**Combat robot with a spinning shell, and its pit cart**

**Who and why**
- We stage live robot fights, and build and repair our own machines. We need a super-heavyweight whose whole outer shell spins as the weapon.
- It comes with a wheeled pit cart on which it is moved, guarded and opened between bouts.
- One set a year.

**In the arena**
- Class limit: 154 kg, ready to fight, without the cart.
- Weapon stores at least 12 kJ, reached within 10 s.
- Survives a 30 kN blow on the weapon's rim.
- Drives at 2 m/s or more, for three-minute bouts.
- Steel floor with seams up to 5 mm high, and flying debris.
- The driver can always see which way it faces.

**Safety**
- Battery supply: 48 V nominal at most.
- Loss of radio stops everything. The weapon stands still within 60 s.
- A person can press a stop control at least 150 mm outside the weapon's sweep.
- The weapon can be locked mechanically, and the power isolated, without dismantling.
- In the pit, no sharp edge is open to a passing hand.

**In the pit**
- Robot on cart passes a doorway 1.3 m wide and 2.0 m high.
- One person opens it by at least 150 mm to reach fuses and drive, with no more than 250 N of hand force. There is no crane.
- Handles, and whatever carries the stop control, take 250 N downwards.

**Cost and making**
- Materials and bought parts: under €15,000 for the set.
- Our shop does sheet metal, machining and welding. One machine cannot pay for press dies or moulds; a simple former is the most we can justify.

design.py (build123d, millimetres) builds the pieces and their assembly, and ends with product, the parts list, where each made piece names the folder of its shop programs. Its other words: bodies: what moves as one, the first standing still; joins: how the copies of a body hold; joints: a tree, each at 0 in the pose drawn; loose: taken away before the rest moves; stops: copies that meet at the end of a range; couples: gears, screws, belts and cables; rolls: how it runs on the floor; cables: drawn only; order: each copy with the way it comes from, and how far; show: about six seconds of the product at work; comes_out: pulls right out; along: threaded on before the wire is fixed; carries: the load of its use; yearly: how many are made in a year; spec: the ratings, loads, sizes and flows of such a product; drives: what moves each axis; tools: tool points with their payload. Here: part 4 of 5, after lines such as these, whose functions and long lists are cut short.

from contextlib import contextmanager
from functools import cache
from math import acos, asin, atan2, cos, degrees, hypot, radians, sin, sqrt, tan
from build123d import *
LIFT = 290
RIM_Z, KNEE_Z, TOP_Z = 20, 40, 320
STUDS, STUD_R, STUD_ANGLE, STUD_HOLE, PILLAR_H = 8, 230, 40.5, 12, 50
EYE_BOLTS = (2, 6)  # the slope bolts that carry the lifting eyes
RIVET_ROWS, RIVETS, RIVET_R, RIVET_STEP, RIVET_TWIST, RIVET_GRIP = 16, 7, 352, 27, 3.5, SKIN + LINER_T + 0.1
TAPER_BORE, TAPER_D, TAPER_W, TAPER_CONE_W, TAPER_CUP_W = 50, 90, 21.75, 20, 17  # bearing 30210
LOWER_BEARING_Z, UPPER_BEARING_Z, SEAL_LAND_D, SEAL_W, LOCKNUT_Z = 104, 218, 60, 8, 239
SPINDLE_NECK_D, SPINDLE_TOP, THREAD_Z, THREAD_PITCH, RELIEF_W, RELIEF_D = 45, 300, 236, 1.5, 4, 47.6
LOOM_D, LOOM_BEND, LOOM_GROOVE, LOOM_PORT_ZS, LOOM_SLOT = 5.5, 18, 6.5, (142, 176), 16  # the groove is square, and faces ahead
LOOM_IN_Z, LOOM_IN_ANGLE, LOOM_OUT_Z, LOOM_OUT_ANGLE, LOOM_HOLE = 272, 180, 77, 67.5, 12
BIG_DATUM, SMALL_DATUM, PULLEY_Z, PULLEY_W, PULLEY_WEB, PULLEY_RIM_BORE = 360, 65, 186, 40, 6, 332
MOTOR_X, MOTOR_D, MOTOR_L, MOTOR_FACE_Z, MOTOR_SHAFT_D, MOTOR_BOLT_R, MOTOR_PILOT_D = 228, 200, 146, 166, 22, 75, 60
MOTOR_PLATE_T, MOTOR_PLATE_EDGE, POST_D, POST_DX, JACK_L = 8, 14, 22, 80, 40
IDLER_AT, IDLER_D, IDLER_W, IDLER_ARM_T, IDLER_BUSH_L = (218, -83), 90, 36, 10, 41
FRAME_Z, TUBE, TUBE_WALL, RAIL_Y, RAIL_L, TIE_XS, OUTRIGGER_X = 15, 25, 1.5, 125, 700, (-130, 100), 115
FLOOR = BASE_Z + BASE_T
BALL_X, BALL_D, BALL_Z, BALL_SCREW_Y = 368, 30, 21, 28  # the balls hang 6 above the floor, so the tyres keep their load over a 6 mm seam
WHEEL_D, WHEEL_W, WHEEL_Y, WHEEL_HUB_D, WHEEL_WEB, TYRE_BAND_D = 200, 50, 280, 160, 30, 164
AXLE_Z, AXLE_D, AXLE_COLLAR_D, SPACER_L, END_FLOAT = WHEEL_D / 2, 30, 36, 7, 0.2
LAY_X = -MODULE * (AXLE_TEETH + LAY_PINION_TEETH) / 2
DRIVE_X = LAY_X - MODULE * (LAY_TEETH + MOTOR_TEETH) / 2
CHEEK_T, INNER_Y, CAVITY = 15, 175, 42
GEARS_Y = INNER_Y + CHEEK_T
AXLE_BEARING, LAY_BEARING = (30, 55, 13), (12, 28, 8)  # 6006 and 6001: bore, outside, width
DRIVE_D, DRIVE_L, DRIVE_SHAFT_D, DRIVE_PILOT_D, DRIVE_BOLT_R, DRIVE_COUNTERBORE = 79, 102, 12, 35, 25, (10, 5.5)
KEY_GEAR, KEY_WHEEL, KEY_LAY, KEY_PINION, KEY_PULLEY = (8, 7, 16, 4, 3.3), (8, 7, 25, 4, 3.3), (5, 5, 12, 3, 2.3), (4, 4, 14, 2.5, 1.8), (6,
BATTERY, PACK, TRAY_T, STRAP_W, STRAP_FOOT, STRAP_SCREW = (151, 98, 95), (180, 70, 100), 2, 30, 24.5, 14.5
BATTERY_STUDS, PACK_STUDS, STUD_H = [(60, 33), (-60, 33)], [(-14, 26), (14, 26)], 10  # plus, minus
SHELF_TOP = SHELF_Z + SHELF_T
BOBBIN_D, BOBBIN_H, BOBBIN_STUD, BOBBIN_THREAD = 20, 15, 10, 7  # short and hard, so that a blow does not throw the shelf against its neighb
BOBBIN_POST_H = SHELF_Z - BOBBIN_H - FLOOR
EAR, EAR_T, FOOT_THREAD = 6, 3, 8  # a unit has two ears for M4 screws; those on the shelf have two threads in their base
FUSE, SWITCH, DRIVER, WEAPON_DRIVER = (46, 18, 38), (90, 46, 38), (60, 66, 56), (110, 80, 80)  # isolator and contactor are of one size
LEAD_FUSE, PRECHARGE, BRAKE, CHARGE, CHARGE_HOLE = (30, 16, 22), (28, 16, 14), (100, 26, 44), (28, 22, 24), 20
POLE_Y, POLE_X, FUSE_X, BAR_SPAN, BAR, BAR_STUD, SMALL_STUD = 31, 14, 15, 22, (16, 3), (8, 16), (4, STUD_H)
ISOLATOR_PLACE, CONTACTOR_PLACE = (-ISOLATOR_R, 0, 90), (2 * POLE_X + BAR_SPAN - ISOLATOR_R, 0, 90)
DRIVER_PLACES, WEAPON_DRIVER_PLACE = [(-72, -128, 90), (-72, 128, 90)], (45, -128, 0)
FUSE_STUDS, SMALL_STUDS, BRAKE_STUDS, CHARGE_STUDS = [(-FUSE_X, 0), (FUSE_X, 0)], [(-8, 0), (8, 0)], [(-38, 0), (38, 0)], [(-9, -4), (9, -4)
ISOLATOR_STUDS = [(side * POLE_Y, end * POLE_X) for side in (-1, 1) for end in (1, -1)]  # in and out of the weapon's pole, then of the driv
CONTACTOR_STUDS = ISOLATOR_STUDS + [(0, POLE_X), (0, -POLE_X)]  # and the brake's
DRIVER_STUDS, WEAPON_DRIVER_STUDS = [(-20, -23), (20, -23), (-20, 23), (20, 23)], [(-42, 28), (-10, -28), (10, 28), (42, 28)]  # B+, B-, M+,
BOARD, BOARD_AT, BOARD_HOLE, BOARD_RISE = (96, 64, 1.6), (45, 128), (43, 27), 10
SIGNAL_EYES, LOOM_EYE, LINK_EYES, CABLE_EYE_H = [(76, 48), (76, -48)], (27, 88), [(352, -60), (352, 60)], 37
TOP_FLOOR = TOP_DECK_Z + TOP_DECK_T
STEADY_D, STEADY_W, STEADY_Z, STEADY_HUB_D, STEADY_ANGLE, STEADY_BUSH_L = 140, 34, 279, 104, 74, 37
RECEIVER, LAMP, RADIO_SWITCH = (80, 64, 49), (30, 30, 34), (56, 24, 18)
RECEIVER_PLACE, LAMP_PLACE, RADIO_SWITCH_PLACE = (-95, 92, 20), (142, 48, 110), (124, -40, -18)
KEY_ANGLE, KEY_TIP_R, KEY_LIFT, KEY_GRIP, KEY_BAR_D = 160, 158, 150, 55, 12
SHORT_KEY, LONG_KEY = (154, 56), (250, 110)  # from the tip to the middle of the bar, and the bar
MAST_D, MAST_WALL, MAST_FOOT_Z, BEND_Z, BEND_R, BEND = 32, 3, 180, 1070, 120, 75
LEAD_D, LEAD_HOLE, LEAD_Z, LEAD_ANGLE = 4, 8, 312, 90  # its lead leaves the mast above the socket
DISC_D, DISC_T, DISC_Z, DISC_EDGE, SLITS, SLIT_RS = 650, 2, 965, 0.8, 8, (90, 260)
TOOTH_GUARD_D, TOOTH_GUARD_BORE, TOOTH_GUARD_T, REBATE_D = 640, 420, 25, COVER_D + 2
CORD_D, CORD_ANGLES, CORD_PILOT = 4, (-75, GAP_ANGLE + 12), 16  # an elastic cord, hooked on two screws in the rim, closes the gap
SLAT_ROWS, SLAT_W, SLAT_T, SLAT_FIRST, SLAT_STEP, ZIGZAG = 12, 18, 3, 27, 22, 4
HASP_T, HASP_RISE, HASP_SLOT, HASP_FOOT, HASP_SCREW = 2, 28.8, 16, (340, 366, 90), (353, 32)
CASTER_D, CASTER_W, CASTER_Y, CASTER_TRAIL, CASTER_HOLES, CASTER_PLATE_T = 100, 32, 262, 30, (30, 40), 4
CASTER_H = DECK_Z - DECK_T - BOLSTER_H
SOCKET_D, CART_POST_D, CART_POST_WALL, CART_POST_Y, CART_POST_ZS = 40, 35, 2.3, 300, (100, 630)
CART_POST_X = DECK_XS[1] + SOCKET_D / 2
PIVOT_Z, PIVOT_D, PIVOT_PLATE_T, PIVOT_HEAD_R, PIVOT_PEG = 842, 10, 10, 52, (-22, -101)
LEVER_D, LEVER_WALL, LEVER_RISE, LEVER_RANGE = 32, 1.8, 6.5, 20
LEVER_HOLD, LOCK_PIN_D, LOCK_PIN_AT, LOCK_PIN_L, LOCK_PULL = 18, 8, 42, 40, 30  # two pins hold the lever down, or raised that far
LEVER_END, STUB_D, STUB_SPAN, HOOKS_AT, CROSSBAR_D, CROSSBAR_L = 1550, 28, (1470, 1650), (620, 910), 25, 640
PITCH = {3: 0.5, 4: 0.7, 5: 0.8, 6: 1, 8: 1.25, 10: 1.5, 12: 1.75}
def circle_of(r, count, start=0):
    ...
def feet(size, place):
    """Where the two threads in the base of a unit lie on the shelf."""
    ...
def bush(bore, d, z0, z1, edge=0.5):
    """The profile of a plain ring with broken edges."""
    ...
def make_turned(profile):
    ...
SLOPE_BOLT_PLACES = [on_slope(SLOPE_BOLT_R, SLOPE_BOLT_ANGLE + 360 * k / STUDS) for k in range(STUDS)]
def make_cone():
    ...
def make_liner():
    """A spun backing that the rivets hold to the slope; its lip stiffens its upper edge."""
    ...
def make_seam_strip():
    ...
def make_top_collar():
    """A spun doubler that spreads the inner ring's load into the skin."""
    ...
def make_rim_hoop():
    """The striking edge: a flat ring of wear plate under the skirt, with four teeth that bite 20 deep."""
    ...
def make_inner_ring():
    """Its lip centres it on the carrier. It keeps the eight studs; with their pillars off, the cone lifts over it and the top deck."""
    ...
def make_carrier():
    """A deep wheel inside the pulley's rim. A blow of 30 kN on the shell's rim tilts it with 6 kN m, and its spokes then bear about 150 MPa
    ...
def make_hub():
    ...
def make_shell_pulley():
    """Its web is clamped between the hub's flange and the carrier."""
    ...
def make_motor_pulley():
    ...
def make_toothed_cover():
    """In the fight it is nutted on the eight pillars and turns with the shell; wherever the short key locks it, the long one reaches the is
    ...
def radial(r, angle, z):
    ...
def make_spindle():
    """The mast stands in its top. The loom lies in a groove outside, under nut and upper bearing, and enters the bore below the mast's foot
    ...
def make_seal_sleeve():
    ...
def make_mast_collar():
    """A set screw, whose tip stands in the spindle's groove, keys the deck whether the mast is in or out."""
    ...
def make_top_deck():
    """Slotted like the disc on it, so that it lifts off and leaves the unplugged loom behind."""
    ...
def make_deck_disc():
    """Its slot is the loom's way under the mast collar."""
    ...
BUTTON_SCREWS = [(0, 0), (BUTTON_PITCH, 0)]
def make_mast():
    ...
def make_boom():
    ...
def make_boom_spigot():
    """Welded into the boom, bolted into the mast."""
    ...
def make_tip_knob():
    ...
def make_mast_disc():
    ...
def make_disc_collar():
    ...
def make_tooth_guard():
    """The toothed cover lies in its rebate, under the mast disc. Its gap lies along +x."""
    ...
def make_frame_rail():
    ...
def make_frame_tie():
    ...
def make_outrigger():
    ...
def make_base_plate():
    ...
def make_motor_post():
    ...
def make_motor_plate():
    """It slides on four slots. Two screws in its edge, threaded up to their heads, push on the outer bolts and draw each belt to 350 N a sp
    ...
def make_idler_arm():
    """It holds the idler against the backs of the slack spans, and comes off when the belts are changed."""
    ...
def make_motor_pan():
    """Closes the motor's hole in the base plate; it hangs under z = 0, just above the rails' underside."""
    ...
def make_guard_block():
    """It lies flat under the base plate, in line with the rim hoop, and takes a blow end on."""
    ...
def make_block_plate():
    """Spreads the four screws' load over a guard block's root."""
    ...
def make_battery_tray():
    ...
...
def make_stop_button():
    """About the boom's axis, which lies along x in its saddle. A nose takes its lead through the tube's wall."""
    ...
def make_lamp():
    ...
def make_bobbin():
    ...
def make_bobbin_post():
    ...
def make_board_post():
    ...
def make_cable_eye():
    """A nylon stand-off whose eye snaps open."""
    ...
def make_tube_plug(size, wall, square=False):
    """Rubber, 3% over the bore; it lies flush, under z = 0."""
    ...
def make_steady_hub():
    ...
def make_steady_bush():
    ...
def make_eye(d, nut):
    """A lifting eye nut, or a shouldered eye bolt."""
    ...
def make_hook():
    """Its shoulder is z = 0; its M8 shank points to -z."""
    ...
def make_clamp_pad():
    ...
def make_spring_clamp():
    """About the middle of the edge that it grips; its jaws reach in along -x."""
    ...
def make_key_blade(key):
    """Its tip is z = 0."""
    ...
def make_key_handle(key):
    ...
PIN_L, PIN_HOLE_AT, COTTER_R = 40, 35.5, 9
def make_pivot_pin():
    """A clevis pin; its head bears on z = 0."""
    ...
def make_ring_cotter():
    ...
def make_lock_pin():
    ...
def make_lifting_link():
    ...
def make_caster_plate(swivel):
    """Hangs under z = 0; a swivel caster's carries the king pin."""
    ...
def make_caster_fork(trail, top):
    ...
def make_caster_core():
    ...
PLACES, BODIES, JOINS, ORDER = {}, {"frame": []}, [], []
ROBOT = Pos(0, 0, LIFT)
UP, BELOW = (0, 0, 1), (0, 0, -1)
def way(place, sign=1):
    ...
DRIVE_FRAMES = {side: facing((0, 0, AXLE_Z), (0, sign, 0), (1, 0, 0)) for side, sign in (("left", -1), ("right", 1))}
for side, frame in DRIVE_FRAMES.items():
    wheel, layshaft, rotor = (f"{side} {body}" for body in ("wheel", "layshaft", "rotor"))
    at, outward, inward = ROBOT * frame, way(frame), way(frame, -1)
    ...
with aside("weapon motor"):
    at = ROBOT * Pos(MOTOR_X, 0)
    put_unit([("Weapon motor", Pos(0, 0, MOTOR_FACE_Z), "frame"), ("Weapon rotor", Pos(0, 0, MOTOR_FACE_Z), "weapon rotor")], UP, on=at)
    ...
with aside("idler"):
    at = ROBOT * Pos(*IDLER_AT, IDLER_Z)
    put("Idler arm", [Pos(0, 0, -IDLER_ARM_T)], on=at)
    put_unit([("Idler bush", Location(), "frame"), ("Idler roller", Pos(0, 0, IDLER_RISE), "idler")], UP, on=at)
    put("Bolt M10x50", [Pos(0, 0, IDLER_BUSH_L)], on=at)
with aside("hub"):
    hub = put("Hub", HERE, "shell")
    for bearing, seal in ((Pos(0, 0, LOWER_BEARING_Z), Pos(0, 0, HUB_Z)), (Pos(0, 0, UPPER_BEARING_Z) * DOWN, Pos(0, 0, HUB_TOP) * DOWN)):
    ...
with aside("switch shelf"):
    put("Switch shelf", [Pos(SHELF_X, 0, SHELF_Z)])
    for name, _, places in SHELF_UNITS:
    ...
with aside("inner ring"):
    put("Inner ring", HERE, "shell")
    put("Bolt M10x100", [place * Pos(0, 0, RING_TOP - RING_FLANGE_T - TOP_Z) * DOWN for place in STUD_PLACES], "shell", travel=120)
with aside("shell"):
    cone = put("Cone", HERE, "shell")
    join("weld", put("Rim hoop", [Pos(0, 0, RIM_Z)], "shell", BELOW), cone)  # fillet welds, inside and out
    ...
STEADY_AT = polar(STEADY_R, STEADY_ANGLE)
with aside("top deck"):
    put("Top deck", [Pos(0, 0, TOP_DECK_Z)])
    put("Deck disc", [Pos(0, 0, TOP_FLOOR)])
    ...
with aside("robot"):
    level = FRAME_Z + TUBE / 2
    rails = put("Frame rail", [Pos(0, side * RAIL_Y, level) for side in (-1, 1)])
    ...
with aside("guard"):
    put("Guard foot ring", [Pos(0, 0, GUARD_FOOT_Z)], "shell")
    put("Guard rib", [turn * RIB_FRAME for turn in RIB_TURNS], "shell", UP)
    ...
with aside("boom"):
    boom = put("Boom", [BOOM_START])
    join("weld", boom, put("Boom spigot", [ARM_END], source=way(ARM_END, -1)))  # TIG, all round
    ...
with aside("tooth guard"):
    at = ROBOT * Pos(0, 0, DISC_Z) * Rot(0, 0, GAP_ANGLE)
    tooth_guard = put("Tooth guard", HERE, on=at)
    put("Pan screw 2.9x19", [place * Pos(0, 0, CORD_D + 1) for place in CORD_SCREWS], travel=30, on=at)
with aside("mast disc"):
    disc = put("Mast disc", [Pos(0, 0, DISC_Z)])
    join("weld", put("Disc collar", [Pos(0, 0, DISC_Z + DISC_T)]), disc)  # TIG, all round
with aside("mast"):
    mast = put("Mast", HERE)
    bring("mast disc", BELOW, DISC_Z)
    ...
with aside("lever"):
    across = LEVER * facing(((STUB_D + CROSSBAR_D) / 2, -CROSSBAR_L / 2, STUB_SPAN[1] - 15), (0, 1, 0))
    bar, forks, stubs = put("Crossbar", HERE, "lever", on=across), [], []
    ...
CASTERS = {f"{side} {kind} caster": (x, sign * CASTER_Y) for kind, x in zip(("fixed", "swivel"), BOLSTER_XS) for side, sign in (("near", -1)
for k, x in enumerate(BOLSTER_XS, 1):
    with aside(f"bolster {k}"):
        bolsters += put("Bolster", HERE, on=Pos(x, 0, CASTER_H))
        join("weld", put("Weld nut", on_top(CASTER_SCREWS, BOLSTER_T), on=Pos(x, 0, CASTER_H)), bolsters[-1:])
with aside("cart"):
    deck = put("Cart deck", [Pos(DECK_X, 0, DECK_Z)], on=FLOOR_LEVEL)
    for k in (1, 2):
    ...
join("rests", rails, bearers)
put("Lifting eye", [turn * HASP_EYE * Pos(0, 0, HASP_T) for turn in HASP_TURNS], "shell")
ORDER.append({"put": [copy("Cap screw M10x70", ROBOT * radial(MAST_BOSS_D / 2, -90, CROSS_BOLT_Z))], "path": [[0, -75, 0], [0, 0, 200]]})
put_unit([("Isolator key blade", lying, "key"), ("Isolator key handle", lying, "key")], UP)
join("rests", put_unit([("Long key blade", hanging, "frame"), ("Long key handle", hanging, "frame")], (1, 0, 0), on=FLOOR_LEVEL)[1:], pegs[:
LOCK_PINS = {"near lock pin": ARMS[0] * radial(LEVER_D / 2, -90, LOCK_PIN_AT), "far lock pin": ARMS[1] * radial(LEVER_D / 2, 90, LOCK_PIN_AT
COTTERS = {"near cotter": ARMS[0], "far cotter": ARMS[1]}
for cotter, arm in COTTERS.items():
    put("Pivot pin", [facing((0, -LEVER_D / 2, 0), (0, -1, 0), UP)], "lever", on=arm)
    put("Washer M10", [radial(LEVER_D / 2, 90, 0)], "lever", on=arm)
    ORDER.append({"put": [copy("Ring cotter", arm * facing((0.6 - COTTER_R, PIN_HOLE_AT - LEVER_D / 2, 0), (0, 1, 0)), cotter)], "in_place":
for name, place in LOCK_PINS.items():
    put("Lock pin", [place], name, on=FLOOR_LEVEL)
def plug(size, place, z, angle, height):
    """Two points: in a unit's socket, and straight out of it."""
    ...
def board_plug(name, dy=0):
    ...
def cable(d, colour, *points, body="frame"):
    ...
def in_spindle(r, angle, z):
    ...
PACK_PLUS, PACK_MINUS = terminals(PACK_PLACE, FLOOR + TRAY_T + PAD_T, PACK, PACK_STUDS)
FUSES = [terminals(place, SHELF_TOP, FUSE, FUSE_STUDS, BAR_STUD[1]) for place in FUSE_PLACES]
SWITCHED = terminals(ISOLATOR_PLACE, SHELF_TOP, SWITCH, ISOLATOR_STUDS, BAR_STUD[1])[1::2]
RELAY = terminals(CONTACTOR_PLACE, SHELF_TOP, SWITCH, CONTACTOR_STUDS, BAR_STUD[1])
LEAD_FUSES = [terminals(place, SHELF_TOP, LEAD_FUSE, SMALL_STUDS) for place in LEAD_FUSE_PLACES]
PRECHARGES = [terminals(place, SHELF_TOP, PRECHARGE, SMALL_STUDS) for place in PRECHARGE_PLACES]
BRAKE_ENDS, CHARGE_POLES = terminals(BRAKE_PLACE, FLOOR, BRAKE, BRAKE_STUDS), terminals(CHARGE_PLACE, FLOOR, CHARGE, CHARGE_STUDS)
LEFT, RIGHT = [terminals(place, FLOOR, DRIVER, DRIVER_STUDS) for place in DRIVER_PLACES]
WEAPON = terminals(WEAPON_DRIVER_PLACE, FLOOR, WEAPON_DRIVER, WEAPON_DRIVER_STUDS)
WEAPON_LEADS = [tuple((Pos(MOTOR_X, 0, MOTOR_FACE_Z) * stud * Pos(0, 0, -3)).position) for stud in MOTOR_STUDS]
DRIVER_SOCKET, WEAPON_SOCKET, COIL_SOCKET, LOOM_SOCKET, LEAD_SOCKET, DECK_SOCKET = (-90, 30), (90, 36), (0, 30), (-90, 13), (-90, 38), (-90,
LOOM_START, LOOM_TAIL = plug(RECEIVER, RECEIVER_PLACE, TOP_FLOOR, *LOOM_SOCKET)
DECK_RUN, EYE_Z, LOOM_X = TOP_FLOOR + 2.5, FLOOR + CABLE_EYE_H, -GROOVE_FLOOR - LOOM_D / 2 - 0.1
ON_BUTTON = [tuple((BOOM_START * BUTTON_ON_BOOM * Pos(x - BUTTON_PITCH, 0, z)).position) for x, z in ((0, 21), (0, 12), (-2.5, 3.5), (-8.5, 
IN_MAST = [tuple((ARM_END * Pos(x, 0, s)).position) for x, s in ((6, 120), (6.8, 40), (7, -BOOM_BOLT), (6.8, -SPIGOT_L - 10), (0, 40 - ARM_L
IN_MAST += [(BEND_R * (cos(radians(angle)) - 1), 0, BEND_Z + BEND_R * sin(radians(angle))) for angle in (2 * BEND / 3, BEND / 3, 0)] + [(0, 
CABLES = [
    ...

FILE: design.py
    # The weapon motor's leads are bowed, so that they follow it along its slots
    cable(10, "red", WEAPON[2], (58, -73, 136), (73, -51, 137), (97, -38, 138), WEAPON_LEADS[0]),
    cable(10, "black", WEAPON[3], (105, -109, 136), (125, -107, 137), (140, -94, 138), WEAPON_LEADS[1]),
    cable(7, "red", PACK_PLUS, (-296, 13, 159), (-255, 8, 152), (-218, 3, 147), FUSES[1][0]),
    cable(7, "red", RELAY[3], (-72, 52, 141), (-58, 82, 125), RIGHT[0]),
    cable(7, "red", RELAY[3], (-75, 8, 153), (-73, -30, 158), (-74, -75, 156), (-68, -118, 136), LEFT[0]),
    *[cable(7, "black", PACK_MINUS, (-296, side * 4 - 14, 162), (-255, side * 4 - 9, 163), (-215, side * 14, 164), (-180, side * 32, 165), (-135, side * 60, 162), (-90, side * y, 144), stud)
      for side, y, stud in ((-1, 84, LEFT[1]), (1, 100, RIGHT[1]))],
    cable(5, "black", LEFT[1], (-32, -128, 124), (-8, -147, 135), WEAPON[1]),
    cable(5, "blue", RELAY[4], (-102, -15, 152), (-76, -46, 166), (-30, -76, 162), (20, -90, 148), WEAPON[2]),
    cable(5, "blue", RELAY[5], (-76, 22, 150), (-58, 56, 150), (-10, 80, 140), (50, 70, 122), BRAKE_ENDS[1]),
    cable(5, "blue", BRAKE_ENDS[0], (101, -58, 108), (95, -80, 131), WEAPON[3]),
    *[cable(5, "red", fuse[1], (-204, side * 24, 142), (-214, side * 15, 124), (-217, side * 10, 102), pole) for side, fuse, pole in zip((-1, 1), FUSES, CHARGE_POLES)],
    cable(5, "black", PACK_MINUS, (-298, -8, 154), (-262, -2, 122), CHARGE_POLES[2]),

    *[cable(2.5, "red", stud, (stud[0] - 1, side * 44, 144), (stud[0] - 2, side * 54, 135), fuse[0]) for side, stud, fuse in zip((-1, 1), SWITCHED, LEAD_FUSES)],
    *[cable(2.5, "red", RELAY[k + end], (x, side * 46, 142), (x + dx, side * 56, 128), resistor[end])
      for k, side, resistor in zip((0, 2), (-1, 1), PRECHARGES) for end, x, dx in ((0, -105, 12), (1, -79, 7))],
    *[cable(7, colour, stud, (-118, (stud[1] + side * y) / 2, 134), (DRIVE_X, side * y, AXLE_Z + DRIVE_D / 2 + 7))
      for side, studs in ((-1, LEFT[:1:-1]), (1, RIGHT[2:])) for colour, stud, y in zip(("red", "black"), studs, (INNER_Y + s.position.Z for s in DRIVE_STUDS))],
    cable(2, "red", LEAD_FUSES[1][1], (-108, 70, 127), (-70, 86, 122), (-25, 112, 108), (-2, 129, 90), *board_plug("supply", -4)[::-1]),
    cable(2, "black", RIGHT[1], (-25, 144, 110), (-2, 138, 92), *board_plug("supply")[::-1]),
    cable(2, "orange", LEAD_FUSES[0][1], (-115, -55, 136), (-104, -40, 143), (-102, 0, 138), (-102, 42, 137), (-72, 82, 130), (-25, 122, 116), (-1, 141, 94), *board_plug("supply", 4)[::-1]),
    cable(3, "grey", *plug(SWITCH, CONTACTOR_PLACE, SHELF_TOP, *COIL_SOCKET), (-97, 68, 122), (-75, 78, 118), (-35, 90, 110), (-2, 112, 90), *board_plug("coil")[::-1]),
    cable(3, "grey", *board_plug("right"), (18, 149, 91), (6, 141, 100), (-9, 133, 94), (-18, 129, 81), *plug(DRIVER, DRIVER_PLACES[1], FLOOR, *DRIVER_SOCKET)[::-1]),
    cable(3, "grey", *board_plug("weapon"), (73, 93, 84), (77, 72, 85), *[(x + 2, y, EYE_Z) for x, y in SIGNAL_EYES], (72.5, -59, 85), (60, -63, 84), (48.5, -67.5, 84),
          *plug(WEAPON_DRIVER, WEAPON_DRIVER_PLACE, FLOOR, *WEAPON_SOCKET)[::-1]),
    cable(3, "grey", *board_plug("left"), (57, 93, 84), (71, 70, 85), *[(x - 2, y, EYE_Z) for x, y in SIGNAL_EYES], (66, -61, 81), (30, -76, 76), (-10, -80, 76), (-17, -100, 78), (-17, -116, 78), (-21.5, -125.5, 78),
          *plug(DRIVER, DRIVER_PLACES[0], FLOOR, *DRIVER_SOCKET)[::-1]),
    cable(LOOM_D, "grey", LOOM_START, LOOM_TAIL, (-79, 40, 281), (-79, 24, 281), (-73, 9, 280), (-61, 1.5, 274.5), (-50, 0, LOOM_IN_Z), *[(LOOM_X - 0.4 - LOOM_BEND + x, 0, LOOM_IN_Z - LOOM_BEND + z) for x, z in circle_of(LOOM_BEND, 12)[3::-1]],
          *[(LOOM_X, 0, z) for z in (THREAD_Z + 8, UPPER_BEARING_Z, LOOM_PORT_ZS[1] + 14, LOOM_PORT_ZS[1])], (-14, 0, sum(LOOM_PORT_ZS) / 2), (-7, 0, LOOM_PORT_ZS[0]),
          in_spindle(-7, LOOM_OUT_ANGLE, LOOM_OUT_Z + 22), in_spindle(-1, LOOM_OUT_ANGLE, LOOM_OUT_Z + 6), in_spindle(14, LOOM_OUT_ANGLE, LOOM_OUT_Z), in_spindle(28, LOOM_OUT_ANGLE, LOOM_OUT_Z),
          in_spindle(45, LOOM_OUT_ANGLE, LOOM_OUT_Z), (25, 66, 84), (*LOOM_EYE, EYE_Z - 2), (27, 98.5, 75), board_plug("receiver")[0]),
    cable(LEAD_D, "black", *ON_BUTTON, *IN_MAST, (0, 0, LEAD_Z + 90), *[in_spindle(r, LEAD_ANGLE, LEAD_Z + rise) for r, rise in ((-6, 40), (-7, 16), (-2.5, 4.5), (8, 0), (18, 0))],
          (-5, 31, LEAD_Z), (-21, 36, LEAD_Z - 1), (-52, 30, 309), (-72, 37, 306), *plug(RECEIVER, RECEIVER_PLACE, TOP_FLOOR, *LEAD_SOCKET)[::-1]),
    cable(3, "black", LOOM_START, (-82, 48, 275), *[in_spindle(90, angle, DECK_RUN) for angle in range(160, 311, 30)], in_spindle(100, 325, DECK_RUN), plug(RADIO_SWITCH, RADIO_SWITCH_PLACE, TOP_FLOOR, *DECK_SOCKET)[0]),
    cable(3, "black", LOOM_START, (-70, 58, 279), *[in_spindle(85, angle, DECK_RUN) for angle in (126, 112, 96, 74, 50)], in_spindle(100, 28, DECK_RUN), in_spindle(hypot(*LAMP_PLACE[:2]) - LAMP[0] / 2, 19, DECK_RUN)),
    # The elastic cord round the tooth guard
    cable(CORD_D, "yellow", *[in_spindle((TOOTH_GUARD_D + CORD_D) / 2 + 0.3, CORD_ANGLES[0] + (CORD_ANGLES[1] - CORD_ANGLES[0]) * k / 24, DISC_Z - TOOTH_GUARD_T / 2) for k in range(25)]),
    # Two elastic cords, from the lifting eyes to the next slope bolts
    *[cable(5, "grey", *[tuple((place * Pos(0, 0, rise)).position) for place, rise in ((SLOPE_BOLT_PLACES[k], HASP_RISE + 25), (SLOPE_BOLT_PLACES[k + turn], 22))], body="shell") for k, turn in zip(EYE_BOLTS, (-1, 1))],
]


def copies(name, piece):
    return [place * piece for place in PLACES[name]]


if __name__ == "__main__":
    assembly = Compound(children=[
        *copies("Cone", make_cone()),  # Cone
        *copies("Rim hoop", make_rim_hoop()),  # Rim hoop
        *copies("Liner", make_liner()),  # Liner
        *copies("Seam strip", make_seam_strip()),  # Seam strip
        *copies("Top collar", make_top_collar()),  # Top collar
        *copies("Inner ring", make_inner_ring()),  # Inner ring
        *copies("Carrier", make_carrier()),  # Carrier
        *copies("Hub", make_hub()),  # Hub
        *copies("Shell pulley", make_shell_pulley()),  # Shell pulley
        *copies("Motor pulley", make_motor_pulley()),  # Motor pulley
        *copies("Toothed cover", make_toothed_cover()),  # Toothed cover
        *copies("Spindle", make_spindle()),  # Spindle
        *copies("Seal sleeve", make_seal_sleeve()),  # Seal sleeve
        *copies("Mast collar", make_mast_collar()),  # Mast collar
        *copies("Top deck", make_top_deck()),  # Top deck
        *copies("Deck disc", make_deck_disc()),  # Deck disc
        *copies("Mast", make_mast()),  # Mast
        *copies("Boom", make_boom()),  # Boom
        *copies("Boom spigot", make_boom_spigot()),  # Boom spigot
        *copies("Tip knob", make_tip_knob()),  # Tip knob
        *copies("Mast disc", make_mast_disc()),  # Mast disc
        *copies("Disc collar", make_disc_collar()),  # Disc collar
        *copies("Tooth guard", make_tooth_guard()),  # Tooth guard
        *copies("Frame rail", make_frame_rail()),  # Frame rail
        *copies("Frame tie", make_frame_tie()),  # Frame tie
        *copies("Outrigger", make_outrigger()),  # Outrigger
        *copies("Base plate", make_base_plate()),  # Base plate
        *copies("Motor post", make_motor_post()),  # Motor post
        *copies("Motor plate", make_motor_plate()),  # Motor plate
        *copies("Motor pan", make_motor_pan()),  # Motor pan
        *copies("Idler arm", make_idler_arm()),  # Idler arm
        *copies("Guard block", make_guard_block()),  # Guard block
        *copies("Block plate", make_block_plate()),  # Block plate
        *copies("Battery tray", make_battery_tray()),  # Battery tray
        *copies("Battery strap", make_battery_strap()),  # Battery strap
        *copies("Battery pad", make_battery_pad()),  # Battery pad
        *copies("Pack tray", make_pack_tray()),  # Pack tray
        *copies("Pack strap", make_pack_strap()),  # Pack strap
        *copies("Pack pad", make_pack_pad()),  # Pack pad
        *copies("Switch shelf", make_switch_shelf()),  # Switch shelf
        *copies("Bus bar", make_bus_bar()),  # Bus bar
        *copies("Control board", make_control_board()),  # Control board
        *copies("Left inner cheek", make_left_inner_cheek()),  # Left inner cheek
        *copies("Left outer cheek", make_left_outer_cheek()),  # Left outer cheek
        *copies("Right inner cheek", make_right_inner_cheek()),  # Right inner cheek
        *copies("Right outer cheek", make_right_outer_cheek()),  # Right outer cheek
        *copies("Gearbox pillar", make_gearbox_pillar()),  # Gearbox pillar
        *copies("Gear hood", make_gear_hood()),  # Gear hood
        *copies("Gear pan", make_gear_pan()),  # Gear pan
        *copies("Axle", make_axle()),  # Axle
        *copies("Axle spacer", make_axle_spacer()),  # Axle spacer
        *copies("Wheel hub", make_wheel_hub()),  # Wheel hub
        *copies("Axle gear", make_axle_gear()),  # Axle gear
        *copies("Lay gear", make_lay_gear()),  # Lay gear
        *copies("Layshaft", make_layshaft()),  # Layshaft
        *copies("Motor pinion", make_motor_pinion()),  # Motor pinion
        *copies("Guard top ring", make_guard_top_ring()),  # Guard top ring
        *copies("Guard foot ring", make_guard_foot_ring()),  # Guard foot ring
        *copies("Guard skirt", make_guard_skirt()),  # Guard skirt
        *copies("Guard rib", make_guard_rib()),  # Guard rib
        *copies("Top bracket", make_top_bracket()),  # Top bracket
        *copies("Foot bracket", make_foot_bracket()),  # Foot bracket
        *copies("Hasp", make_hasp()),  # Hasp
        *copies("Cart deck", make_cart_deck()),  # Cart deck
        *copies("Bolster", make_bolster()),  # Bolster
        *copies("Deck stringer", make_deck_stringer()),  # Deck stringer
        *copies("Socket brace", make_socket_brace()),  # Socket brace
        *copies("Bearer", make_bearer()),  # Bearer
        *copies("Post socket", make_post_socket()),  # Post socket
        *copies("Cart post", make_cart_post()),  # Cart post
        *copies("Lower rail", make_lower_rail()),  # Lower rail
        *copies("Tool rail", make_tool_rail()),  # Tool rail
        *copies("Post stem", make_post_stem()),  # Post stem
        *copies("Stem cap", make_stem_cap()),  # Stem cap
        *copies("Pivot plate", make_pivot_plate()),  # Pivot plate
        *copies("Lever fork", make_lever_fork()),  # Lever fork
        *copies("Lever tube", make_lever_tube()),  # Lever tube
        *copies("Lever stub", make_lever_stub()),  # Lever stub
        *copies("Crossbar", make_crossbar()),  # Crossbar
        *copies("Slat row 1", make_slat(0)),  # Slat row 1
        *copies("Slat row 2", make_slat(1)),  # Slat row 2
        *copies("Slat row 3", make_slat(2)),  # Slat row 3
        *copies("Slat row 4", make_slat(3)),  # Slat row 4
        *copies("Slat row 5", make_slat(4)),  # Slat row 5
        *copies("Slat row 6", make_slat(5)),  # Slat row 6
        *copies("Slat row 7", make_slat(6)),  # Slat row 7
        *copies("Slat row 8", make_slat(7)),  # Slat row 8
        *copies("Slat row 9", make_slat(8)),  # Slat row 9
        *copies("Slat row 10", make_slat(9)),  # Slat row 10
        *copies("Slat row 11", make_slat(10)),  # Slat row 11
        *copies("Slat row 12", make_slat(11)),  # Slat row 12
        *copies("Weapon motor", make_weapon_motor()),  # Weapon motor
        *copies("Weapon rotor", make_weapon_rotor()),  # Weapon rotor
        *copies("Drive motor", make_drive_motor()),  # Drive motor
        *copies("Drive rotor", make_drive_rotor()),  # Drive rotor
        *copies("Belt", make_belt()),  # Belt
        *copies("Idler bush", make_idler_bush()),  # Idler bush
        *copies("Idler roller", make_idler_roller()),  # Idler roller
        *copies("Taper cup", make_taper_cup()),  # Taper cup
        *copies("Taper cone", make_taper_cone()),  # Taper cone
        *copies("Lip seal", make_lip_seal()),  # Lip seal
        *copies("Bearing nut", make_bearing_nut()),  # Bearing nut
        *copies("Axle bearing outer", make_race(AXLE_BEARING, True)),  # Axle bearing outer
        *copies("Axle bearing inner", make_race(AXLE_BEARING, False)),  # Axle bearing inner
        *copies("Lay bearing outer", make_race(LAY_BEARING, True)),  # Lay bearing outer
        *copies("Lay bearing inner", make_race(LAY_BEARING, False)),  # Lay bearing inner
        *copies("Tyre", make_tyre(TYRE_BAND_D, WHEEL_D, WHEEL_W, 8)),  # Tyre
        *copies("Tyre band", make_turned(bush(WHEEL_HUB_D - 0.09, TYRE_BAND_D, -WHEEL_W / 2, WHEEL_W / 2))),  # Tyre band
        *copies("Ball caster", make_ball_housing()),  # Ball caster
        *copies("Caster ball", make_ball()),  # Caster ball
        *copies("Battery", make_battery(BATTERY, BATTERY_STUDS)),  # Battery
        *copies("Drive pack", make_battery(PACK, PACK_STUDS)),  # Drive pack
        *copies("Weapon fuse", make_unit(FUSE, FUSE_STUDS, stud=BAR_STUD, eared=False)),  # Weapon fuse
        *copies("Drive fuse", make_unit(FUSE, FUSE_STUDS, stud=BAR_STUD, eared=False)),  # Drive fuse
        *copies("Lead fuse", make_unit(LEAD_FUSE, SMALL_STUDS, stud=SMALL_STUD, eared=False)),  # Lead fuse
        *copies("Isolator", make_isolator()),  # Isolator
        *copies("Contactor", make_unit(SWITCH, CONTACTOR_STUDS, [COIL_SOCKET], stud=BAR_STUD, eared=False)),  # Contactor
        *copies("Precharge resistor", make_unit(PRECHARGE, SMALL_STUDS, stud=SMALL_STUD, eared=False)),  # Precharge resistor
        *copies("Brake resistor", make_unit(BRAKE, BRAKE_STUDS)),  # Brake resistor
        *copies("Charge socket", make_charge_socket()),  # Charge socket
        *copies("Stop button", make_stop_button()),  # Stop button
        *copies("Drive controller", make_unit(DRIVER, DRIVER_STUDS, [DRIVER_SOCKET], fins=5)),  # Drive controller
        *copies("Weapon controller", make_unit(WEAPON_DRIVER, WEAPON_DRIVER_STUDS, [WEAPON_SOCKET], fins=7)),  # Weapon controller
        *copies("Receiver", make_unit(RECEIVER, sockets=[LOOM_SOCKET, LEAD_SOCKET])),  # Receiver
        *copies("Radio switch", make_unit(RADIO_SWITCH, sockets=[DECK_SOCKET], key=True)),  # Radio switch
        *copies("Live lamp", make_lamp()),  # Live lamp
        *copies("Bobbin", make_bobbin()),  # Bobbin
        *copies("Bobbin post", make_bobbin_post()),  # Bobbin post
        *copies("Board post", make_board_post()),  # Board post
        *copies("Cable eye", make_cable_eye()),  # Cable eye
        *copies("Loom bush", make_turned(bush(6, LOOM_HOLE + 0.4, 0, 5, 0.3))),  # Loom bush
        *copies("Mast bush", make_turned(bush(LEAD_D + 0.5, LEAD_HOLE + 0.3, 0, MAST_WALL + 1, 0.3))),  # Mast bush
        *copies("Boom plug", make_tube_plug(MAST_D, MAST_WALL)),  # Boom plug
        *copies("Crossbar plug", make_tube_plug(CROSSBAR_D, LEVER_WALL)),  # Crossbar plug
        *copies("Stub plug", make_tube_plug(STUB_D, LEVER_WALL)),  # Stub plug
        *copies("Post plug", make_tube_plug(CART_POST_D, CART_POST_WALL)),  # Post plug
        *copies("Frame plug", make_tube_plug(TUBE, TUBE_WALL, square=True)),  # Frame plug
        *copies("Weld nut", make_weld_nut()),  # Weld nut
        *copies("Steady bush", make_steady_bush()),  # Steady bush
        *copies("Steady hub", make_steady_hub()),  # Steady hub
        *copies("Steady tyre", make_tyre(STEADY_HUB_D, STEADY_D, STEADY_W, 4)),  # Steady tyre
        *copies("Pillar nut", make_nut(10, height=PILLAR_H)),  # Pillar nut
        *copies("Lifting eye", make_eye(10, True)),  # Lifting eye
        *copies("Tow eye", make_eye(8, False)),  # Tow eye
        *copies("Hook", make_hook()),  # Hook
        *copies("Lifting link", make_lifting_link()),  # Lifting link
        *copies("Spring clamp", make_spring_clamp()),  # Spring clamp
        *copies("Spring clamp pad", make_clamp_pad()),  # Spring clamp pad
        *copies("Isolator key blade", make_key_blade(SHORT_KEY)),  # Isolator key blade
        *copies("Isolator key handle", make_key_handle(SHORT_KEY)),  # Isolator key handle
        *copies("Long key blade", make_key_blade(LONG_KEY)),  # Long key blade
        *copies("Long key handle", make_key_handle(LONG_KEY)),  # Long key handle
        *copies("Fixed caster plate", make_caster_plate(False)),  # Fixed caster plate
        *copies("Fixed caster core", make_caster_core()),  # Fixed caster core
        *copies("Fixed caster tread", make_tyre(72, CASTER_D, CASTER_W, 6)),  # Fixed caster tread
        *copies("Swivel caster plate", make_caster_plate(True)),  # Swivel caster plate
        *copies("Swivel caster fork", make_caster_fork(CASTER_TRAIL, -12.1)),  # Swivel caster fork
        *copies("Swivel caster core", make_caster_core()),  # Swivel caster core
        *copies("Swivel caster tread", make_tyre(72, CASTER_D, CASTER_W, 6)),  # Swivel caster tread
        *copies("Pivot pin", make_pivot_pin()),  # Pivot pin
        *copies("Ring cotter", make_ring_cotter()),  # Ring cotter
        *copies("Lock pin", make_lock_pin()),  # Lock pin
        *copies("Rivet", make_rivet()),  # Rivet
        *copies("Washer M8", make_ring(8.4, 16, 1.6)),  # Washer M8
        *copies("Washer M10", make_ring(10.5, 20, 2)),  # Washer M10
        *copies("Washer M12", make_ring(13, 24, 2.5)),  # Washer M12
        *copies("Seam washer", make_ring(11, 40, 3)),  # Seam washer
        *copies("Wide washer M5", make_ring(5.3, 15, 1.2)),  # Wide washer M5
        *copies("Axle washer", make_ring(11, 40, 3)),  # Axle washer
        *copies("Key 8x7x16", make_key(KEY_GEAR)),  # Key 8x7x16
        *copies("Key 8x7x25", make_key(KEY_WHEEL)),  # Key 8x7x25
        *copies("Key 5x5x12", make_key(KEY_LAY)),  # Key 5x5x12
        *copies("Key 4x4x14", make_key(KEY_PINION)),  # Key 4x4x14
        *copies("Key 6x6x36", make_key(KEY_PULLEY)),  # Key 6x6x36
        *copies("Bolt M4x40", make_bolt(4, JACK_L)),  # Bolt M4x40
        *copies("Bolt M8x25", make_bolt(8, 25)),  # Bolt M8x25
        *copies("Bolt M8x45", make_bolt(8, 45)),  # Bolt M8x45
        *copies("Bolt M10x20", make_bolt(10, 20)),  # Bolt M10x20
        *copies("Bolt M10x50", make_bolt(10, 50)),  # Bolt M10x50
        *copies("Bolt M10x60", make_bolt(10, 60)),  # Bolt M10x60
        *copies("Bolt M10x100", make_bolt(10, 100)),  # Bolt M10x100
        *copies("Bolt M12x40", make_bolt(12, 40)),  # Bolt M12x40
        *copies("Bolt M12x60", make_bolt(12, 60)),  # Bolt M12x60
        *copies("Button screw M6x10", make_button_screw(6, 10)),  # Button screw M6x10
        *copies("Button screw M6x16", make_button_screw(6, 16)),  # Button screw M6x16
        *copies("Button screw M6x25", make_button_screw(6, 25)),  # Button screw M6x25
        *copies("Button screw M8x16", make_button_screw(8, 16)),  # Button screw M8x16
        *copies("Button screw M8x20", make_button_screw(8, 20)),  # Button screw M8x20
        *copies("Button screw M8x25", make_button_screw(8, 25)),  # Button screw M8x25
        *copies("Button screw M8x30", make_button_screw(8, 30)),  # Button screw M8x30
        *copies("Button screw M8x70", make_button_screw(8, 70)),  # Button screw M8x70
        *copies("Button screw M10x20", make_button_screw(10, 20)),  # Button screw M10x20
        *copies("Cap screw M3x6", make_cap_screw(3, 6)),  # Cap screw M3x6
        *copies("Cap screw M4x10", make_cap_screw(4, 10)),  # Cap screw M4x10
        *copies("Cap screw M4x12", make_cap_screw(4, 12)),  # Cap screw M4x12
        *copies("Cap screw M4x40", make_cap_screw(4, 40)),  # Cap screw M4x40
        *copies("Cap screw M5x10", make_cap_screw(5, 10)),  # Cap screw M5x10
        *copies("Cap screw M5x12", make_cap_screw(5, 12)),  # Cap screw M5x12
        *copies("Cap screw M5x20", make_cap_screw(5, 20)),  # Cap screw M5x20
        *copies("Cap screw M6x10", make_cap_screw(6, 10)),  # Cap screw M6x10
        *copies("Cap screw M6x12", make_cap_screw(6, 12)),  # Cap screw M6x12
        *copies("Cap screw M6x20", make_cap_screw(6, 20)),  # Cap screw M6x20
        *copies("Cap screw M8x20", make_cap_screw(8, 20)),  # Cap screw M8x20
        *copies("Cap screw M10x20", make_cap_screw(10, 20)),  # Cap screw M10x20
        *copies("Cap screw M10x70", make_cap_screw(10, 70)),  # Cap screw M10x70
        *copies("Pan screw 2.9x9.5", make_pan_screw(2.9, 9.5)),  # Pan screw 2.9x9.5
        *copies("Pan screw 2.9x13", make_pan_screw(2.9, 13)),  # Pan screw 2.9x13
        *copies("Pan screw 2.9x19", make_pan_screw(2.9, 19)),  # Pan screw 2.9x19
        *copies("Pan screw 4.8x32", make_pan_screw(4.8, 32)),  # Pan screw 4.8x32
        *copies("Set screw M6x8", make_set_screw(6, 8)),  # Set screw M6x8
        *copies("Set screw M6x16", make_set_screw(6, 16)),  # Set screw M6x16
        *copies("Locknut M10", make_nut(10, True)),  # Locknut M10
        *copies("Locknut M12", make_nut(12, True)),  # Locknut M12
        *copies("Locknut M8", make_nut(8, True)),  # Locknut M8
        *copies("Nut M10", make_nut(10)),  # Nut M10
        *copies("Nut M4", make_nut(4)),  # Nut M4
        *copies("Nut M8", make_nut(8)),  # Nut M8
    ])


def made(folder, material, finish=None):
    return {"folder": folder, "material": material, "finish": finish or material}


def bought(name, material, finish, grams, *threads, **more):
    return {"bought": name, "material": material, "finish": finish, "grams": grams, "threads": list(threads), **more}


def thread(d, start, end, male=False, pitch=None):
    return {"male": male, "d": d, "pitch": pitch or PITCH[d], "from": list(start), "to": list(end)}


def shelf_threads(size, studs=()):
    """The two threads in a unit's base, and the studs that take a bus bar."""
    return ([thread(4, (x, y, 0), (x, y, FOOT_THREAD)) for x, y in feet(size, (0, 0, 0))]
            + [thread(BAR_STUD[0], (x, y, size[2]), (x, y, size[2] + BAR_STUD[1]), True) for x, y in studs])


def hinge(name, at, axis, on="frame", moves=None, lift=LIFT, **more):
    return {"name": name, "type": "hinge", "on": on, "moves": moves or name, "at": [at[0], at[1], at[2] + lift], "axis": list(axis), **more}


STEEL, STRONG, ALLOY, CASE, TURNING, ALUMINIUM, FOLDING = "mild steel S235", "structural steel S355", "alloy steel 42CrMo4", "case-hardening steel 16MnCr5", "steel C45", "aluminium 6061-T6", "aluminium 5052-H32"
WEAR, NYLON = "wear steel 450 HB", "PA12"
RED, PRIMER, GREY, ZINC, BRIGHT, BLACKENED = "#d3202a paint", "#8c4238 paint", "#45494c paint", "zinc steel", "aluminium", "blackened steel"
WEAPON_MOTOR, DRIVE_MOTOR = "brushed DC disc motor 48 V 11 kW peak, 3450 rpm, 0.13 N m/A", "brushed DC motor 24 V 1 kW peak, 4900 rpm, 0.046 N m/A"
IDLER, STEADY = "flat idler pulley 90 x 36 with sealed ball bearings and span bush, 5000 rpm", "lift guide roller 140 x 34 with ball bearings and span bush, 15 m/s"
SIDES = list(DRIVE_FRAMES)

product = {
    "name": "Shell-spinner combat robot on its pit cart",
    "yearly": 1,
    "pieces": {
        "Cone": made("cone", STRONG, RED),
        "Rim hoop": made("rim_hoop", WEAR, RED),
        "Liner": made("liner", FOLDING, BRIGHT),
        "Seam strip": made("seam_strip", STEEL, RED),
        "Top collar": made("top_collar", STEEL, RED),
        "Inner ring": made("inner_ring", ALUMINIUM, BRIGHT),
        "Carrier": made("carrier", ALUMINIUM, BRIGHT),
        "Hub": made("hub", ALUMINIUM, BRIGHT),
        "Shell pulley": made("shell_pulley", ALUMINIUM, BRIGHT),
        "Motor pulley": made("motor_pulley", TURNING, BLACKENED),
        "Toothed cover": made("toothed_cover", WEAR, RED),
        "Spindle": made("spindle", ALLOY, BLACKENED),
        "Seal sleeve": made("seal_sleeve", TURNING, BLACKENED),
        "Mast collar": made("mast_collar", ALUMINIUM, BRIGHT),
        "Top deck": made("top_deck", ALUMINIUM, BRIGHT),
        "Deck disc": made("deck_disc", ALUMINIUM, "#6e6e6c paint"),
        "Mast": made("mast", STRONG, RED),
        "Boom": made("boom", STRONG, RED),
        "Boom spigot": made("boom_spigot", STEEL, RED),
        "Tip knob": made("tip_knob", ALUMINIUM, "#38383a paint"),
        "Mast disc": made("mast_disc", STRONG, "#a8242a paint"),
        "Disc collar": made("disc_collar", STEEL, "#a8242a paint"),
        "Tooth guard": made("tooth_guard", "plywood", "beech"),
        "Frame rail": made("frame_rail", STEEL, GREY),
        "Frame tie": made("frame_tie", STEEL, GREY),
        "Outrigger": made("outrigger", STEEL, GREY),
        "Base plate": made("base_plate", ALUMINIUM, BRIGHT),
        "Motor post": made("motor_post", ALUMINIUM, BRIGHT),
        "Motor plate": made("motor_plate", ALUMINIUM, BRIGHT),
        "Motor pan": made("motor_pan", NYLON, "white plastic"),
        "Idler arm": made("idler_arm", STEEL, ZINC),
        "Guard block": made("guard_block", "HDPE", "white plastic"),
        "Block plate": made("block_plate", "galvanised steel DX51D", ZINC),
        "Battery tray": made("battery_tray", FOLDING, BRIGHT),
        "Battery strap": made("battery_strap", FOLDING, BRIGHT),
        "Battery pad": made("battery_pad", "foam", "black rubber"),
        "Pack tray": made("pack_tray", FOLDING, BRIGHT),
        "Pack strap": made("pack_strap", FOLDING, BRIGHT),
        "Pack pad": made("pack_pad", "foam", "black rubber"),
        "Switch shelf": made("switch_shelf", ALUMINIUM, BRIGHT),
        "Bus bar": made("bus_bar", "copper"),
        "Control board": made("control_board", "FR4", "green plastic"),
        "Left inner cheek": made("left_inner_cheek", ALUMINIUM, BRIGHT),
        "Left outer cheek": made("left_outer_cheek", ALUMINIUM, BRIGHT),
        "Right inner cheek": made("right_inner_cheek", ALUMINIUM, BRIGHT),
        "Right outer cheek": made("right_outer_cheek", ALUMINIUM, BRIGHT),
        "Gearbox pillar": made("gearbox_pillar", ALUMINIUM, BRIGHT),
        "Gear hood": made("gear_hood", NYLON, "white plastic"),
        "Gear pan": made("gear_pan", NYLON, "white plastic"),
        "Axle": made("axle", ALLOY, BLACKENED),
        "Axle spacer": made("axle_spacer", TURNING, BLACKENED),
        "Wheel hub": made("wheel_hub", ALUMINIUM, BRIGHT),
        "Axle gear": made("axle_gear", CASE, BLACKENED),
        "Lay gear": made("lay_gear", CASE, BLACKENED),
        "Layshaft": made("layshaft", CASE, BLACKENED),
        "Motor pinion": made("motor_pinion", CASE, BLACKENED),
        "Guard top ring": made("guard_top_ring", "plywood", "beech"),
        "Guard foot ring": made("guard_foot_ring", "plywood", "beech"),
        "Guard skirt": made("guard_skirt", "plywood", "beech"),
        "Guard rib": made("guard_rib", "beech", "beech"),
        "Top bracket": made("top_bracket", "galvanised steel DX51D", ZINC),
        "Foot bracket": made("foot_bracket", "galvanised steel DX51D", ZINC),
        "Hasp": made("hasp", "galvanised steel DX51D", ZINC),
        "Cart deck": made("cart_deck", STEEL, GREY),
        "Bolster": made("bolster", STEEL, GREY),
        "Deck stringer": made("deck_stringer", STEEL, GREY),
        "Socket brace": made("socket_brace", STEEL, GREY),
        "Bearer": made("bearer", "pine", "pine"),
        "Post socket": made("post_socket", STEEL, GREY),
        "Cart post": made("cart_post", STEEL, GREY),

        "Lower rail": made("lower_rail", STEEL, GREY),
        "Tool rail": made("tool_rail", STEEL, GREY),
        "Post stem": made("post_stem", STRONG, PRIMER),
        "Stem cap": made("stem_cap", STEEL, PRIMER),
        "Pivot plate": made("pivot_plate", STEEL, PRIMER),
        "Lever fork": made("lever_fork", STRONG, PRIMER),
        "Lever tube": made("lever_tube", STRONG, RED),
        "Lever stub": made("lever_stub", STEEL, PRIMER),
        "Crossbar": made("crossbar", STEEL, PRIMER),
        **{f"Slat row {row}": made(f"slat_row_{row}", "plywood", "beech") for row in range(1, SLAT_ROWS + 1)},
        "Weapon motor": bought(WEAPON_MOTOR, "aluminium", "dark grey paint", 8950, *[thread(10, (x, y, 0), (x, y, -18)) for x, y in circle_of(MOTOR_BOLT_R, 4, 45)]),
        "Weapon rotor": bought(WEAPON_MOTOR, "steel", "steel", 550),
        "Drive motor": bought(DRIVE_MOTOR, "steel", "black paint", 1660, *[thread(5, (x, y, 0), (x, y, -14)) for x, y in circle_of(DRIVE_BOLT_R, 4)]),
        "Drive rotor": bought(DRIVE_MOTOR, "steel", "steel", 140, thread(5, (0, 0, DRIVE_SHAFT_END), (0, 0, DRIVE_SHAFT_END - 14))),
        "Belt": bought("cogged V-belt XPZ 1230", "rubber", "black rubber", 80),
        "Idler bush": bought(IDLER, "steel", ZINC, 90),
        "Idler roller": bought(IDLER, "aluminium", BRIGHT, 420),
        "Taper cup": bought("tapered roller bearing 30210, 50 x 90 x 21.75", "steel", "steel", 180),
        "Taper cone": bought("tapered roller bearing 30210, 50 x 90 x 21.75", "steel", "steel", 360),
        "Lip seal": bought("shaft seal 60 x 90 x 8 NBR", "rubber NBR", "black rubber", 40),
        "Bearing nut": bought("self-locking bearing nut M50x1.5", "steel", ZINC, 140, thread(TAPER_BORE, (0, 0, 0), (0, 0, 11), pitch=THREAD_PITCH)),
        "Axle bearing outer": bought("ball bearing 6006-2RS, 30 x 55 x 13", "steel", "steel", 80),
        "Axle bearing inner": bought("ball bearing 6006-2RS, 30 x 55 x 13", "steel", "steel", 40),
        "Lay bearing outer": {"bought": "BEARING 6001"},
        "Lay bearing inner": {"bought": "BEARING 6001"},
        "Tyre": bought("press-on solid tyre 200/160 x 50", "rubber", "black rubber", 580),
        "Tyre band": bought("press-on solid tyre 200/160 x 50", "steel", BLACKENED, 400),
        "Ball caster": bought("flanged ball caster, 30 mm ball, 2 kN", "steel", ZINC, 240),
        "Caster ball": bought("flanged ball caster, 30 mm ball, 2 kN", "steel", "steel", 110),
        "Battery": bought("sealed lead battery 12 V 13 Ah, high rate", "ABS", "dark grey plastic", 4400),
        "Drive pack": bought("NiMH battery pack 24 V 7.2 Ah, 2 x 20 sub-C cells", "PVC", "green plastic", 2900),
        "Weapon fuse": bought("bolt-down fuse 58 V 250 A in its holder", "PA6-GF30", "black plastic", 80, *shelf_threads(FUSE, FUSE_STUDS[1:])),
        "Drive fuse": bought("bolt-down fuse 58 V 125 A in its holder", "PA6-GF30", "black plastic", 80, *shelf_threads(FUSE, FUSE_STUDS[1:])),
        "Lead fuse": bought("blade fuse 58 V 3 A in its holder", "PA6-GF30", "black plastic", 15, *shelf_threads(LEAD_FUSE)),
        "Isolator": bought("double-pole hex-key isolator switch 60 V 300 A", "PA6-GF30", "red plastic", 340, *shelf_threads(SWITCH, ISOLATOR_STUDS)),
        "Contactor": bought("contactor 48 V, two make poles and one break pole, 250 A for one minute, coil 24 V 0.5 A", "PA6-GF30", "black plastic", 620, *shelf_threads(SWITCH, ISOLATOR_STUDS[::2])),
        "Precharge resistor": bought("aluminium-clad resistor 100 ohm 25 W", "aluminium", BRIGHT, 16, *shelf_threads(PRECHARGE)),
        "Brake resistor": bought("aluminium-clad braking resistor 0.5 ohm 200 W, 20 kJ a pulse", "aluminium", BRIGHT, 280),
        "Charge socket": bought("keyed charging socket 60 V, three shrouded poles, with two 10 A fuses", "PA6-GF30", "black plastic", 35),
        "Stop button": bought("latching stop button 24 V 2 A, head lit by LED 12 to 60 V 0.5 W, in a saddle box for 32 mm tube", "PA6-GF30", "red plastic", 70,
                              *[thread(4, (x, y, MAST_D / 2), (x, y, MAST_D / 2 + 10)) for x, y in BUTTON_SCREWS]),
        "Drive controller": bought("reversing speed controller 24 V 70 A with failsafe", "aluminium", "black paint", 250),
        "Weapon controller": bought("speed controller 48 V 250 A with current limit and failsafe", "aluminium", "black paint", 1300),
        "Receiver": bought("PCM radio receiver 5 V, 4 channels, with its aerial, in a foam-lined box", "ABS", "#2a86dc plastic", 130),
        "Radio switch": bought("hex-key switch 24 V 5 A", "acetal (POM)", "white plastic", 45),
        "Live lamp": bought("LED indicator lamp 12 to 60 V 0.5 W", "PC", "light grey plastic", 25),
        "Bobbin": bought("rubber bobbin 20 x 15, 70 Shore A, M6 male and female", "rubber NR", "black rubber", 18,
                         thread(6, (0, 0, 0), (0, 0, -BOBBIN_STUD), True), thread(6, (0, 0, BOBBIN_H), (0, 0, BOBBIN_H - BOBBIN_THREAD))),
        "Bobbin post": bought("hexagon spacer M6x25, tapped through", "steel", ZINC, 12, thread(6, (0, 0, 0), (0, 0, BOBBIN_POST_H))),
        "Board post": bought("hexagon spacer M3x10, male and female", "brass", "brass", 2, thread(3, (0, 0, 0), (0, 0, -6), True), thread(3, (0, 0, BOARD_RISE), (0, 0, BOARD_RISE - 7))),
        "Cable eye": bought("stand-off cable eye 13 mm, M4", "PA6", "white plastic", 2, thread(4, (0, 0, 0), (0, 0, -6), True)),
        "Loom bush": bought("rubber cable bush 6 x 12 x 5", "rubber NBR", "black rubber", 0.5),
        "Mast bush": bought("rubber cable bush 4.5 x 8 x 4", "rubber NBR", "black rubber", 0.2),
        "Boom plug": bought("rubber plug for tube 32 x 3", "rubber", "black rubber", 5),
        "Crossbar plug": bought("rubber plug for tube 25 x 1.8", "rubber", "black rubber", 3.5),
        "Stub plug": bought("rubber plug for tube 28 x 1.8", "rubber", "black rubber", 4.5),
        "Post plug": bought("rubber plug for tube 35 x 2.3", "rubber", "black rubber", 7),
        "Frame plug": bought("rubber plug for square tube 25 x 1.5", "rubber", "black rubber", 4.5),
        "Weld nut": bought("hexagon weld nut DIN 929 M8", "steel", GREY, 6, thread(8, (0, 0, 0), (0, 0, 6.5))),
        "Steady bush": bought(STEADY, "steel", ZINC, 90),
        "Steady hub": bought(STEADY, "aluminium", BRIGHT, 280),
        "Steady tyre": bought(STEADY, "rubber", "#77746e rubber", 260),
        "Pillar nut": bought("hexagon coupling nut M10x50", "steel", ZINC, 56, thread(10, (0, 0, 0), (0, 0, PILLAR_H))),
        "Lifting eye": bought("eye nut DIN 582 M10", "steel", ZINC, 80, thread(10, (0, 0, 0), (0, 0, 12))),
        "Tow eye": bought("eye bolt DIN 580 M8", "steel", ZINC, 50, thread(8, (0, 0, 0), (0, 0, -16), True)),
        "Hook": bought("shouldered screw hook M8", "steel", ZINC, 40, thread(8, (0, 0, -20), (0, 0, -LEVER_D - 11), True)),
        "Lifting link": bought("S-hook 6 x 240, 50 kg", "steel", ZINC, 67),
        "Spring clamp": bought("spring clamp 150 mm, 150 N", "PA6-GF30", "#8e93a6 plastic", 95),
        "Spring clamp pad": bought("spring clamp 150 mm, 150 N", "rubber", "#8e93a6 rubber", 1.3),
        "Isolator key blade": bought("T-handle hex key 8 mm", "steel", "steel", 62),
        "Isolator key handle": bought("T-handle hex key 8 mm", "PP", "#f2b51c plastic", 11),
        "Long key blade": bought("T-handle hex key 8 x 250 mm", "steel", "steel", 105),
        "Long key handle": bought("T-handle hex key 8 x 250 mm", "PP", "#f2b51c plastic", 16),
        "Fixed caster plate": bought("fixed castor 100 mm, 150 kg", "steel", ZINC, 600),
        "Fixed caster core": bought("fixed castor 100 mm, 150 kg", "PP", "black plastic", 110),
        "Fixed caster tread": bought("fixed castor 100 mm, 150 kg", "TPU", "#a01820 plastic", 140),
        "Swivel caster plate": bought("swivel castor 100 mm, 150 kg", "steel", ZINC, 450),
        "Swivel caster fork": bought("swivel castor 100 mm, 150 kg", "steel", ZINC, 420),
        "Swivel caster core": bought("swivel castor 100 mm, 150 kg", "PP", "black plastic", 110),
        "Swivel caster tread": bought("swivel castor 100 mm, 150 kg", "TPU", "#a01820 plastic", 140),
        "Pivot pin": bought("clevis pin ISO 2341 B 10x40", "steel", PRIMER, 29),
        "Ring cotter": bought("split ring cotter 18 x 1.4", "stainless steel", "steel", 0.7),
        "Lock pin": bought("ball-lock pin 8 x 40", "stainless steel", "steel", 38),
        "Rivet": {"bought": f"RIVET 5x{RIVET_GRIP:g}", "finish": ZINC},
        "Washer M8": {"bought": "ISO7089 M8"},
        "Washer M10": {"bought": "ISO7089 M10", "finish": ZINC},
        "Washer M12": {"bought": "ISO7089 M12", "finish": ZINC},
        "Seam washer": bought("penny washer 11 x 40 x 3", "steel", ZINC, 27),
        "Wide washer M5": bought("washer ISO 7093 M5", "steel", ZINC, 1.5),
        "Axle washer": bought("shaft-end washer 11 x 40 x 3", "steel", ZINC, 27),
        "Key 8x7x16": bought("parallel key DIN 6885 A 8x7x16", "steel", "steel", 6),
        "Key 8x7x25": bought("parallel key DIN 6885 A 8x7x25", "steel", "steel", 10),
        "Key 5x5x12": bought("parallel key DIN 6885 A 5x5x12", "steel", "steel", 2),
        "Key 4x4x14": bought("parallel key DIN 6885 A 4x4x14", "steel", "steel", 2),
        "Key 6x6x36": bought("parallel key DIN 6885 A 6x6x36", "steel", "steel", 10),
        "Bolt M4x40": {"bought": "ISO4017 M4x40", "finish": ZINC},
        "Bolt M8x25": {"bought": "ISO4017 M8x25", "finish": ZINC},
        "Bolt M8x45": {"bought": "ISO4017 M8x45", "finish": ZINC},
        "Bolt M10x20": {"bought": "ISO4017 M10x20", "finish": ZINC},
        "Bolt M10x50": {"bought": "ISO4017 M10x50", "finish": ZINC},
        "Bolt M10x60": {"bought": "ISO4017 M10x60", "finish": ZINC},
        "Bolt M10x100": {"bought": "ISO4017 M10x100", "finish": ZINC},
        "Bolt M12x40": {"bought": "ISO4017 M12x40", "finish": ZINC},
        "Bolt M12x60": {"bought": "ISO4017 M12x60", "finish": ZINC},
        "Button screw M6x10": {"bought": "ISO7380 M6x10", "finish": ZINC},
        "Button screw M6x16": {"bought": "ISO7380 M6x16", "finish": ZINC},
        "Button screw M6x25": {"bought": "ISO7380 M6x25", "finish": ZINC},
        "Button screw M8x16": {"bought": "ISO7380 M8x16", "finish": ZINC},
        "Button screw M8x20": {"bought": "ISO7380 M8x20", "finish": ZINC},
        "Button screw M8x25": {"bought": "ISO7380 M8x25", "finish": ZINC},
        "Button screw M8x30": {"bought": "ISO7380 M8x30", "finish": ZINC},
        "Button screw M8x70": {"bought": "ISO7380 M8x70", "finish": ZINC},
        "Button screw M10x20": {"bought": "ISO7380 M10x20", "finish": ZINC},
        "Cap screw M3x6": {"bought": "ISO4762 M3x6"},
        "Cap screw M4x10": {"bought": "ISO4762 M4x10"},
        "Cap screw M4x12": {"bought": "ISO4762 M4x12"},
        "Cap screw M4x40": {"bought": "ISO4762 M4x40"},
        "Cap screw M5x10": {"bought": "ISO4762 M5x10"},
        "Cap screw M5x12": {"bought": "ISO4762 M5x12"},
        "Cap screw M5x20": {"bought": "ISO4762 M5x20"},
        "Cap screw M6x10": {"bought": "ISO4762 M6x10"},
        "Cap screw M6x12": {"bought": "ISO4762 M6x12"},
        "Cap screw M6x20": {"bought": "ISO4762 M6x20"},
        "Cap screw M8x20": {"bought": "ISO4762 M8x20"},
        "Cap screw M10x20": {"bought": "ISO4762 M10x20"},
        "Cap screw M10x70": {"bought": "ISO4762 M10x70"},
        "Pan screw 2.9x9.5": {"bought": "TAPPING 2.9x9.5", "finish": ZINC},
        "Pan screw 2.9x13": {"bought": "TAPPING 2.9x13", "finish": ZINC},
        "Pan screw 2.9x19": {"bought": "TAPPING 2.9x19", "finish": ZINC},
        "Pan screw 4.8x32": {"bought": "TAPPING 4.8x32", "finish": ZINC},
        "Set screw M6x8": {"bought": "ISO4026 M6x8"},
        "Set screw M6x16": {"bought": "ISO4026 M6x16"},
        "Locknut M10": {"bought": "ISO7040 M10", "finish": ZINC},
        "Locknut M12": {"bought": "ISO7040 M12", "finish": ZINC},
        "Locknut M8": {"bought": "ISO7040 M8", "finish": ZINC},
        "Nut M10": {"bought": "ISO4032 M10", "finish": ZINC},
        "Nut M4": {"bought": "ISO4032 M4", "finish": ZINC},
        "Nut M8": {"bought": "ISO4032 M8", "finish": ZINC},
    },
    "bodies": BODIES,
    # Every screw and plain nut on the robot is set with threadlocker, which is not listed as a join
    "joins": JOINS,
    "joints": [
        hinge("shell", (0, 0, (LOWER_BEARING_Z + UPPER_BEARING_Z) / 2), UP),
        hinge("weapon rotor", (MOTOR_X, 0, MOTOR_FACE_Z), UP),
        hinge("idler", (*IDLER_AT, PULLEY_Z + PULLEY_W / 2), UP),
        hinge("steady wheel", (*STEADY_AT, STEADY_Z + STEADY_W / 2), UP),
        *[hinge(f"{side} {name}", (x, sign * y, AXLE_Z), (0, -1, 0)) for side, sign in zip(SIDES, (-1, 1))
          for name, x, y in (("wheel", 0, GEARS_Y + CAVITY / 2), ("layshaft", LAY_X, GEARS_Y + CAVITY / 2), ("rotor", DRIVE_X, INNER_Y))],
        # The key lies loose across the opening, and is taken away by hand before the shell turns
        {"name": "key", "type": "slide", "on": "frame", "moves": "key", "at": list((ROBOT * radial(STUD_R, KEY_ANGLE, TOP_Z)).position), "axis": list(UP), "range": [0, KEY_LIFT], "loose": True},
        hinge("front ball", (-BALL_X, 0, BALL_Z), (0, -1, 0)),
        hinge("rear ball", (BALL_X, 0, BALL_Z), (0, -1, 0)),
        # The tooth guard ends the lever's travel. The lock pins go in again just short of that, and hold the cone about 180 higher.
        hinge("lever", (CART_POST_X, 0, PIVOT_Z), (0, 1, 0), lift=0, range=[0, LEVER_RANGE], after=dict.fromkeys(LOCK_PINS, LOCK_PULL), holds_by=["Lock pin-1", "Pivot plate-1"]),
        *[{"name": name, "type": "slide", "on": "lever", "moves": name, "at": list((place * Pos(0, 0, -LEVER_D / 2)).position), "axis": list(way(place)), "range": [0, LOCK_PULL], "comes_out": True}
          for name, place in LOCK_PINS.items()],
        *[hinge(name, tuple((arm * Pos(0, PIN_HOLE_AT - LEVER_D / 2, 0)).position), way(arm), "lever", lift=0, slack=True) for name, arm in COTTERS.items()],
        *[hinge(f"{name} fork", (x, y, CASTER_H - 17), UP, lift=0) for name, (x, y) in CASTERS.items() if "swivel" in name],
        *[hinge(name, (x - CASTER_TRAIL * ("swivel" in name), y, CASTER_D / 2), (0, 1, 0), f"{name} fork" if "swivel" in name else "frame", lift=0) for name, (x, y) in CASTERS.items()],
    ],
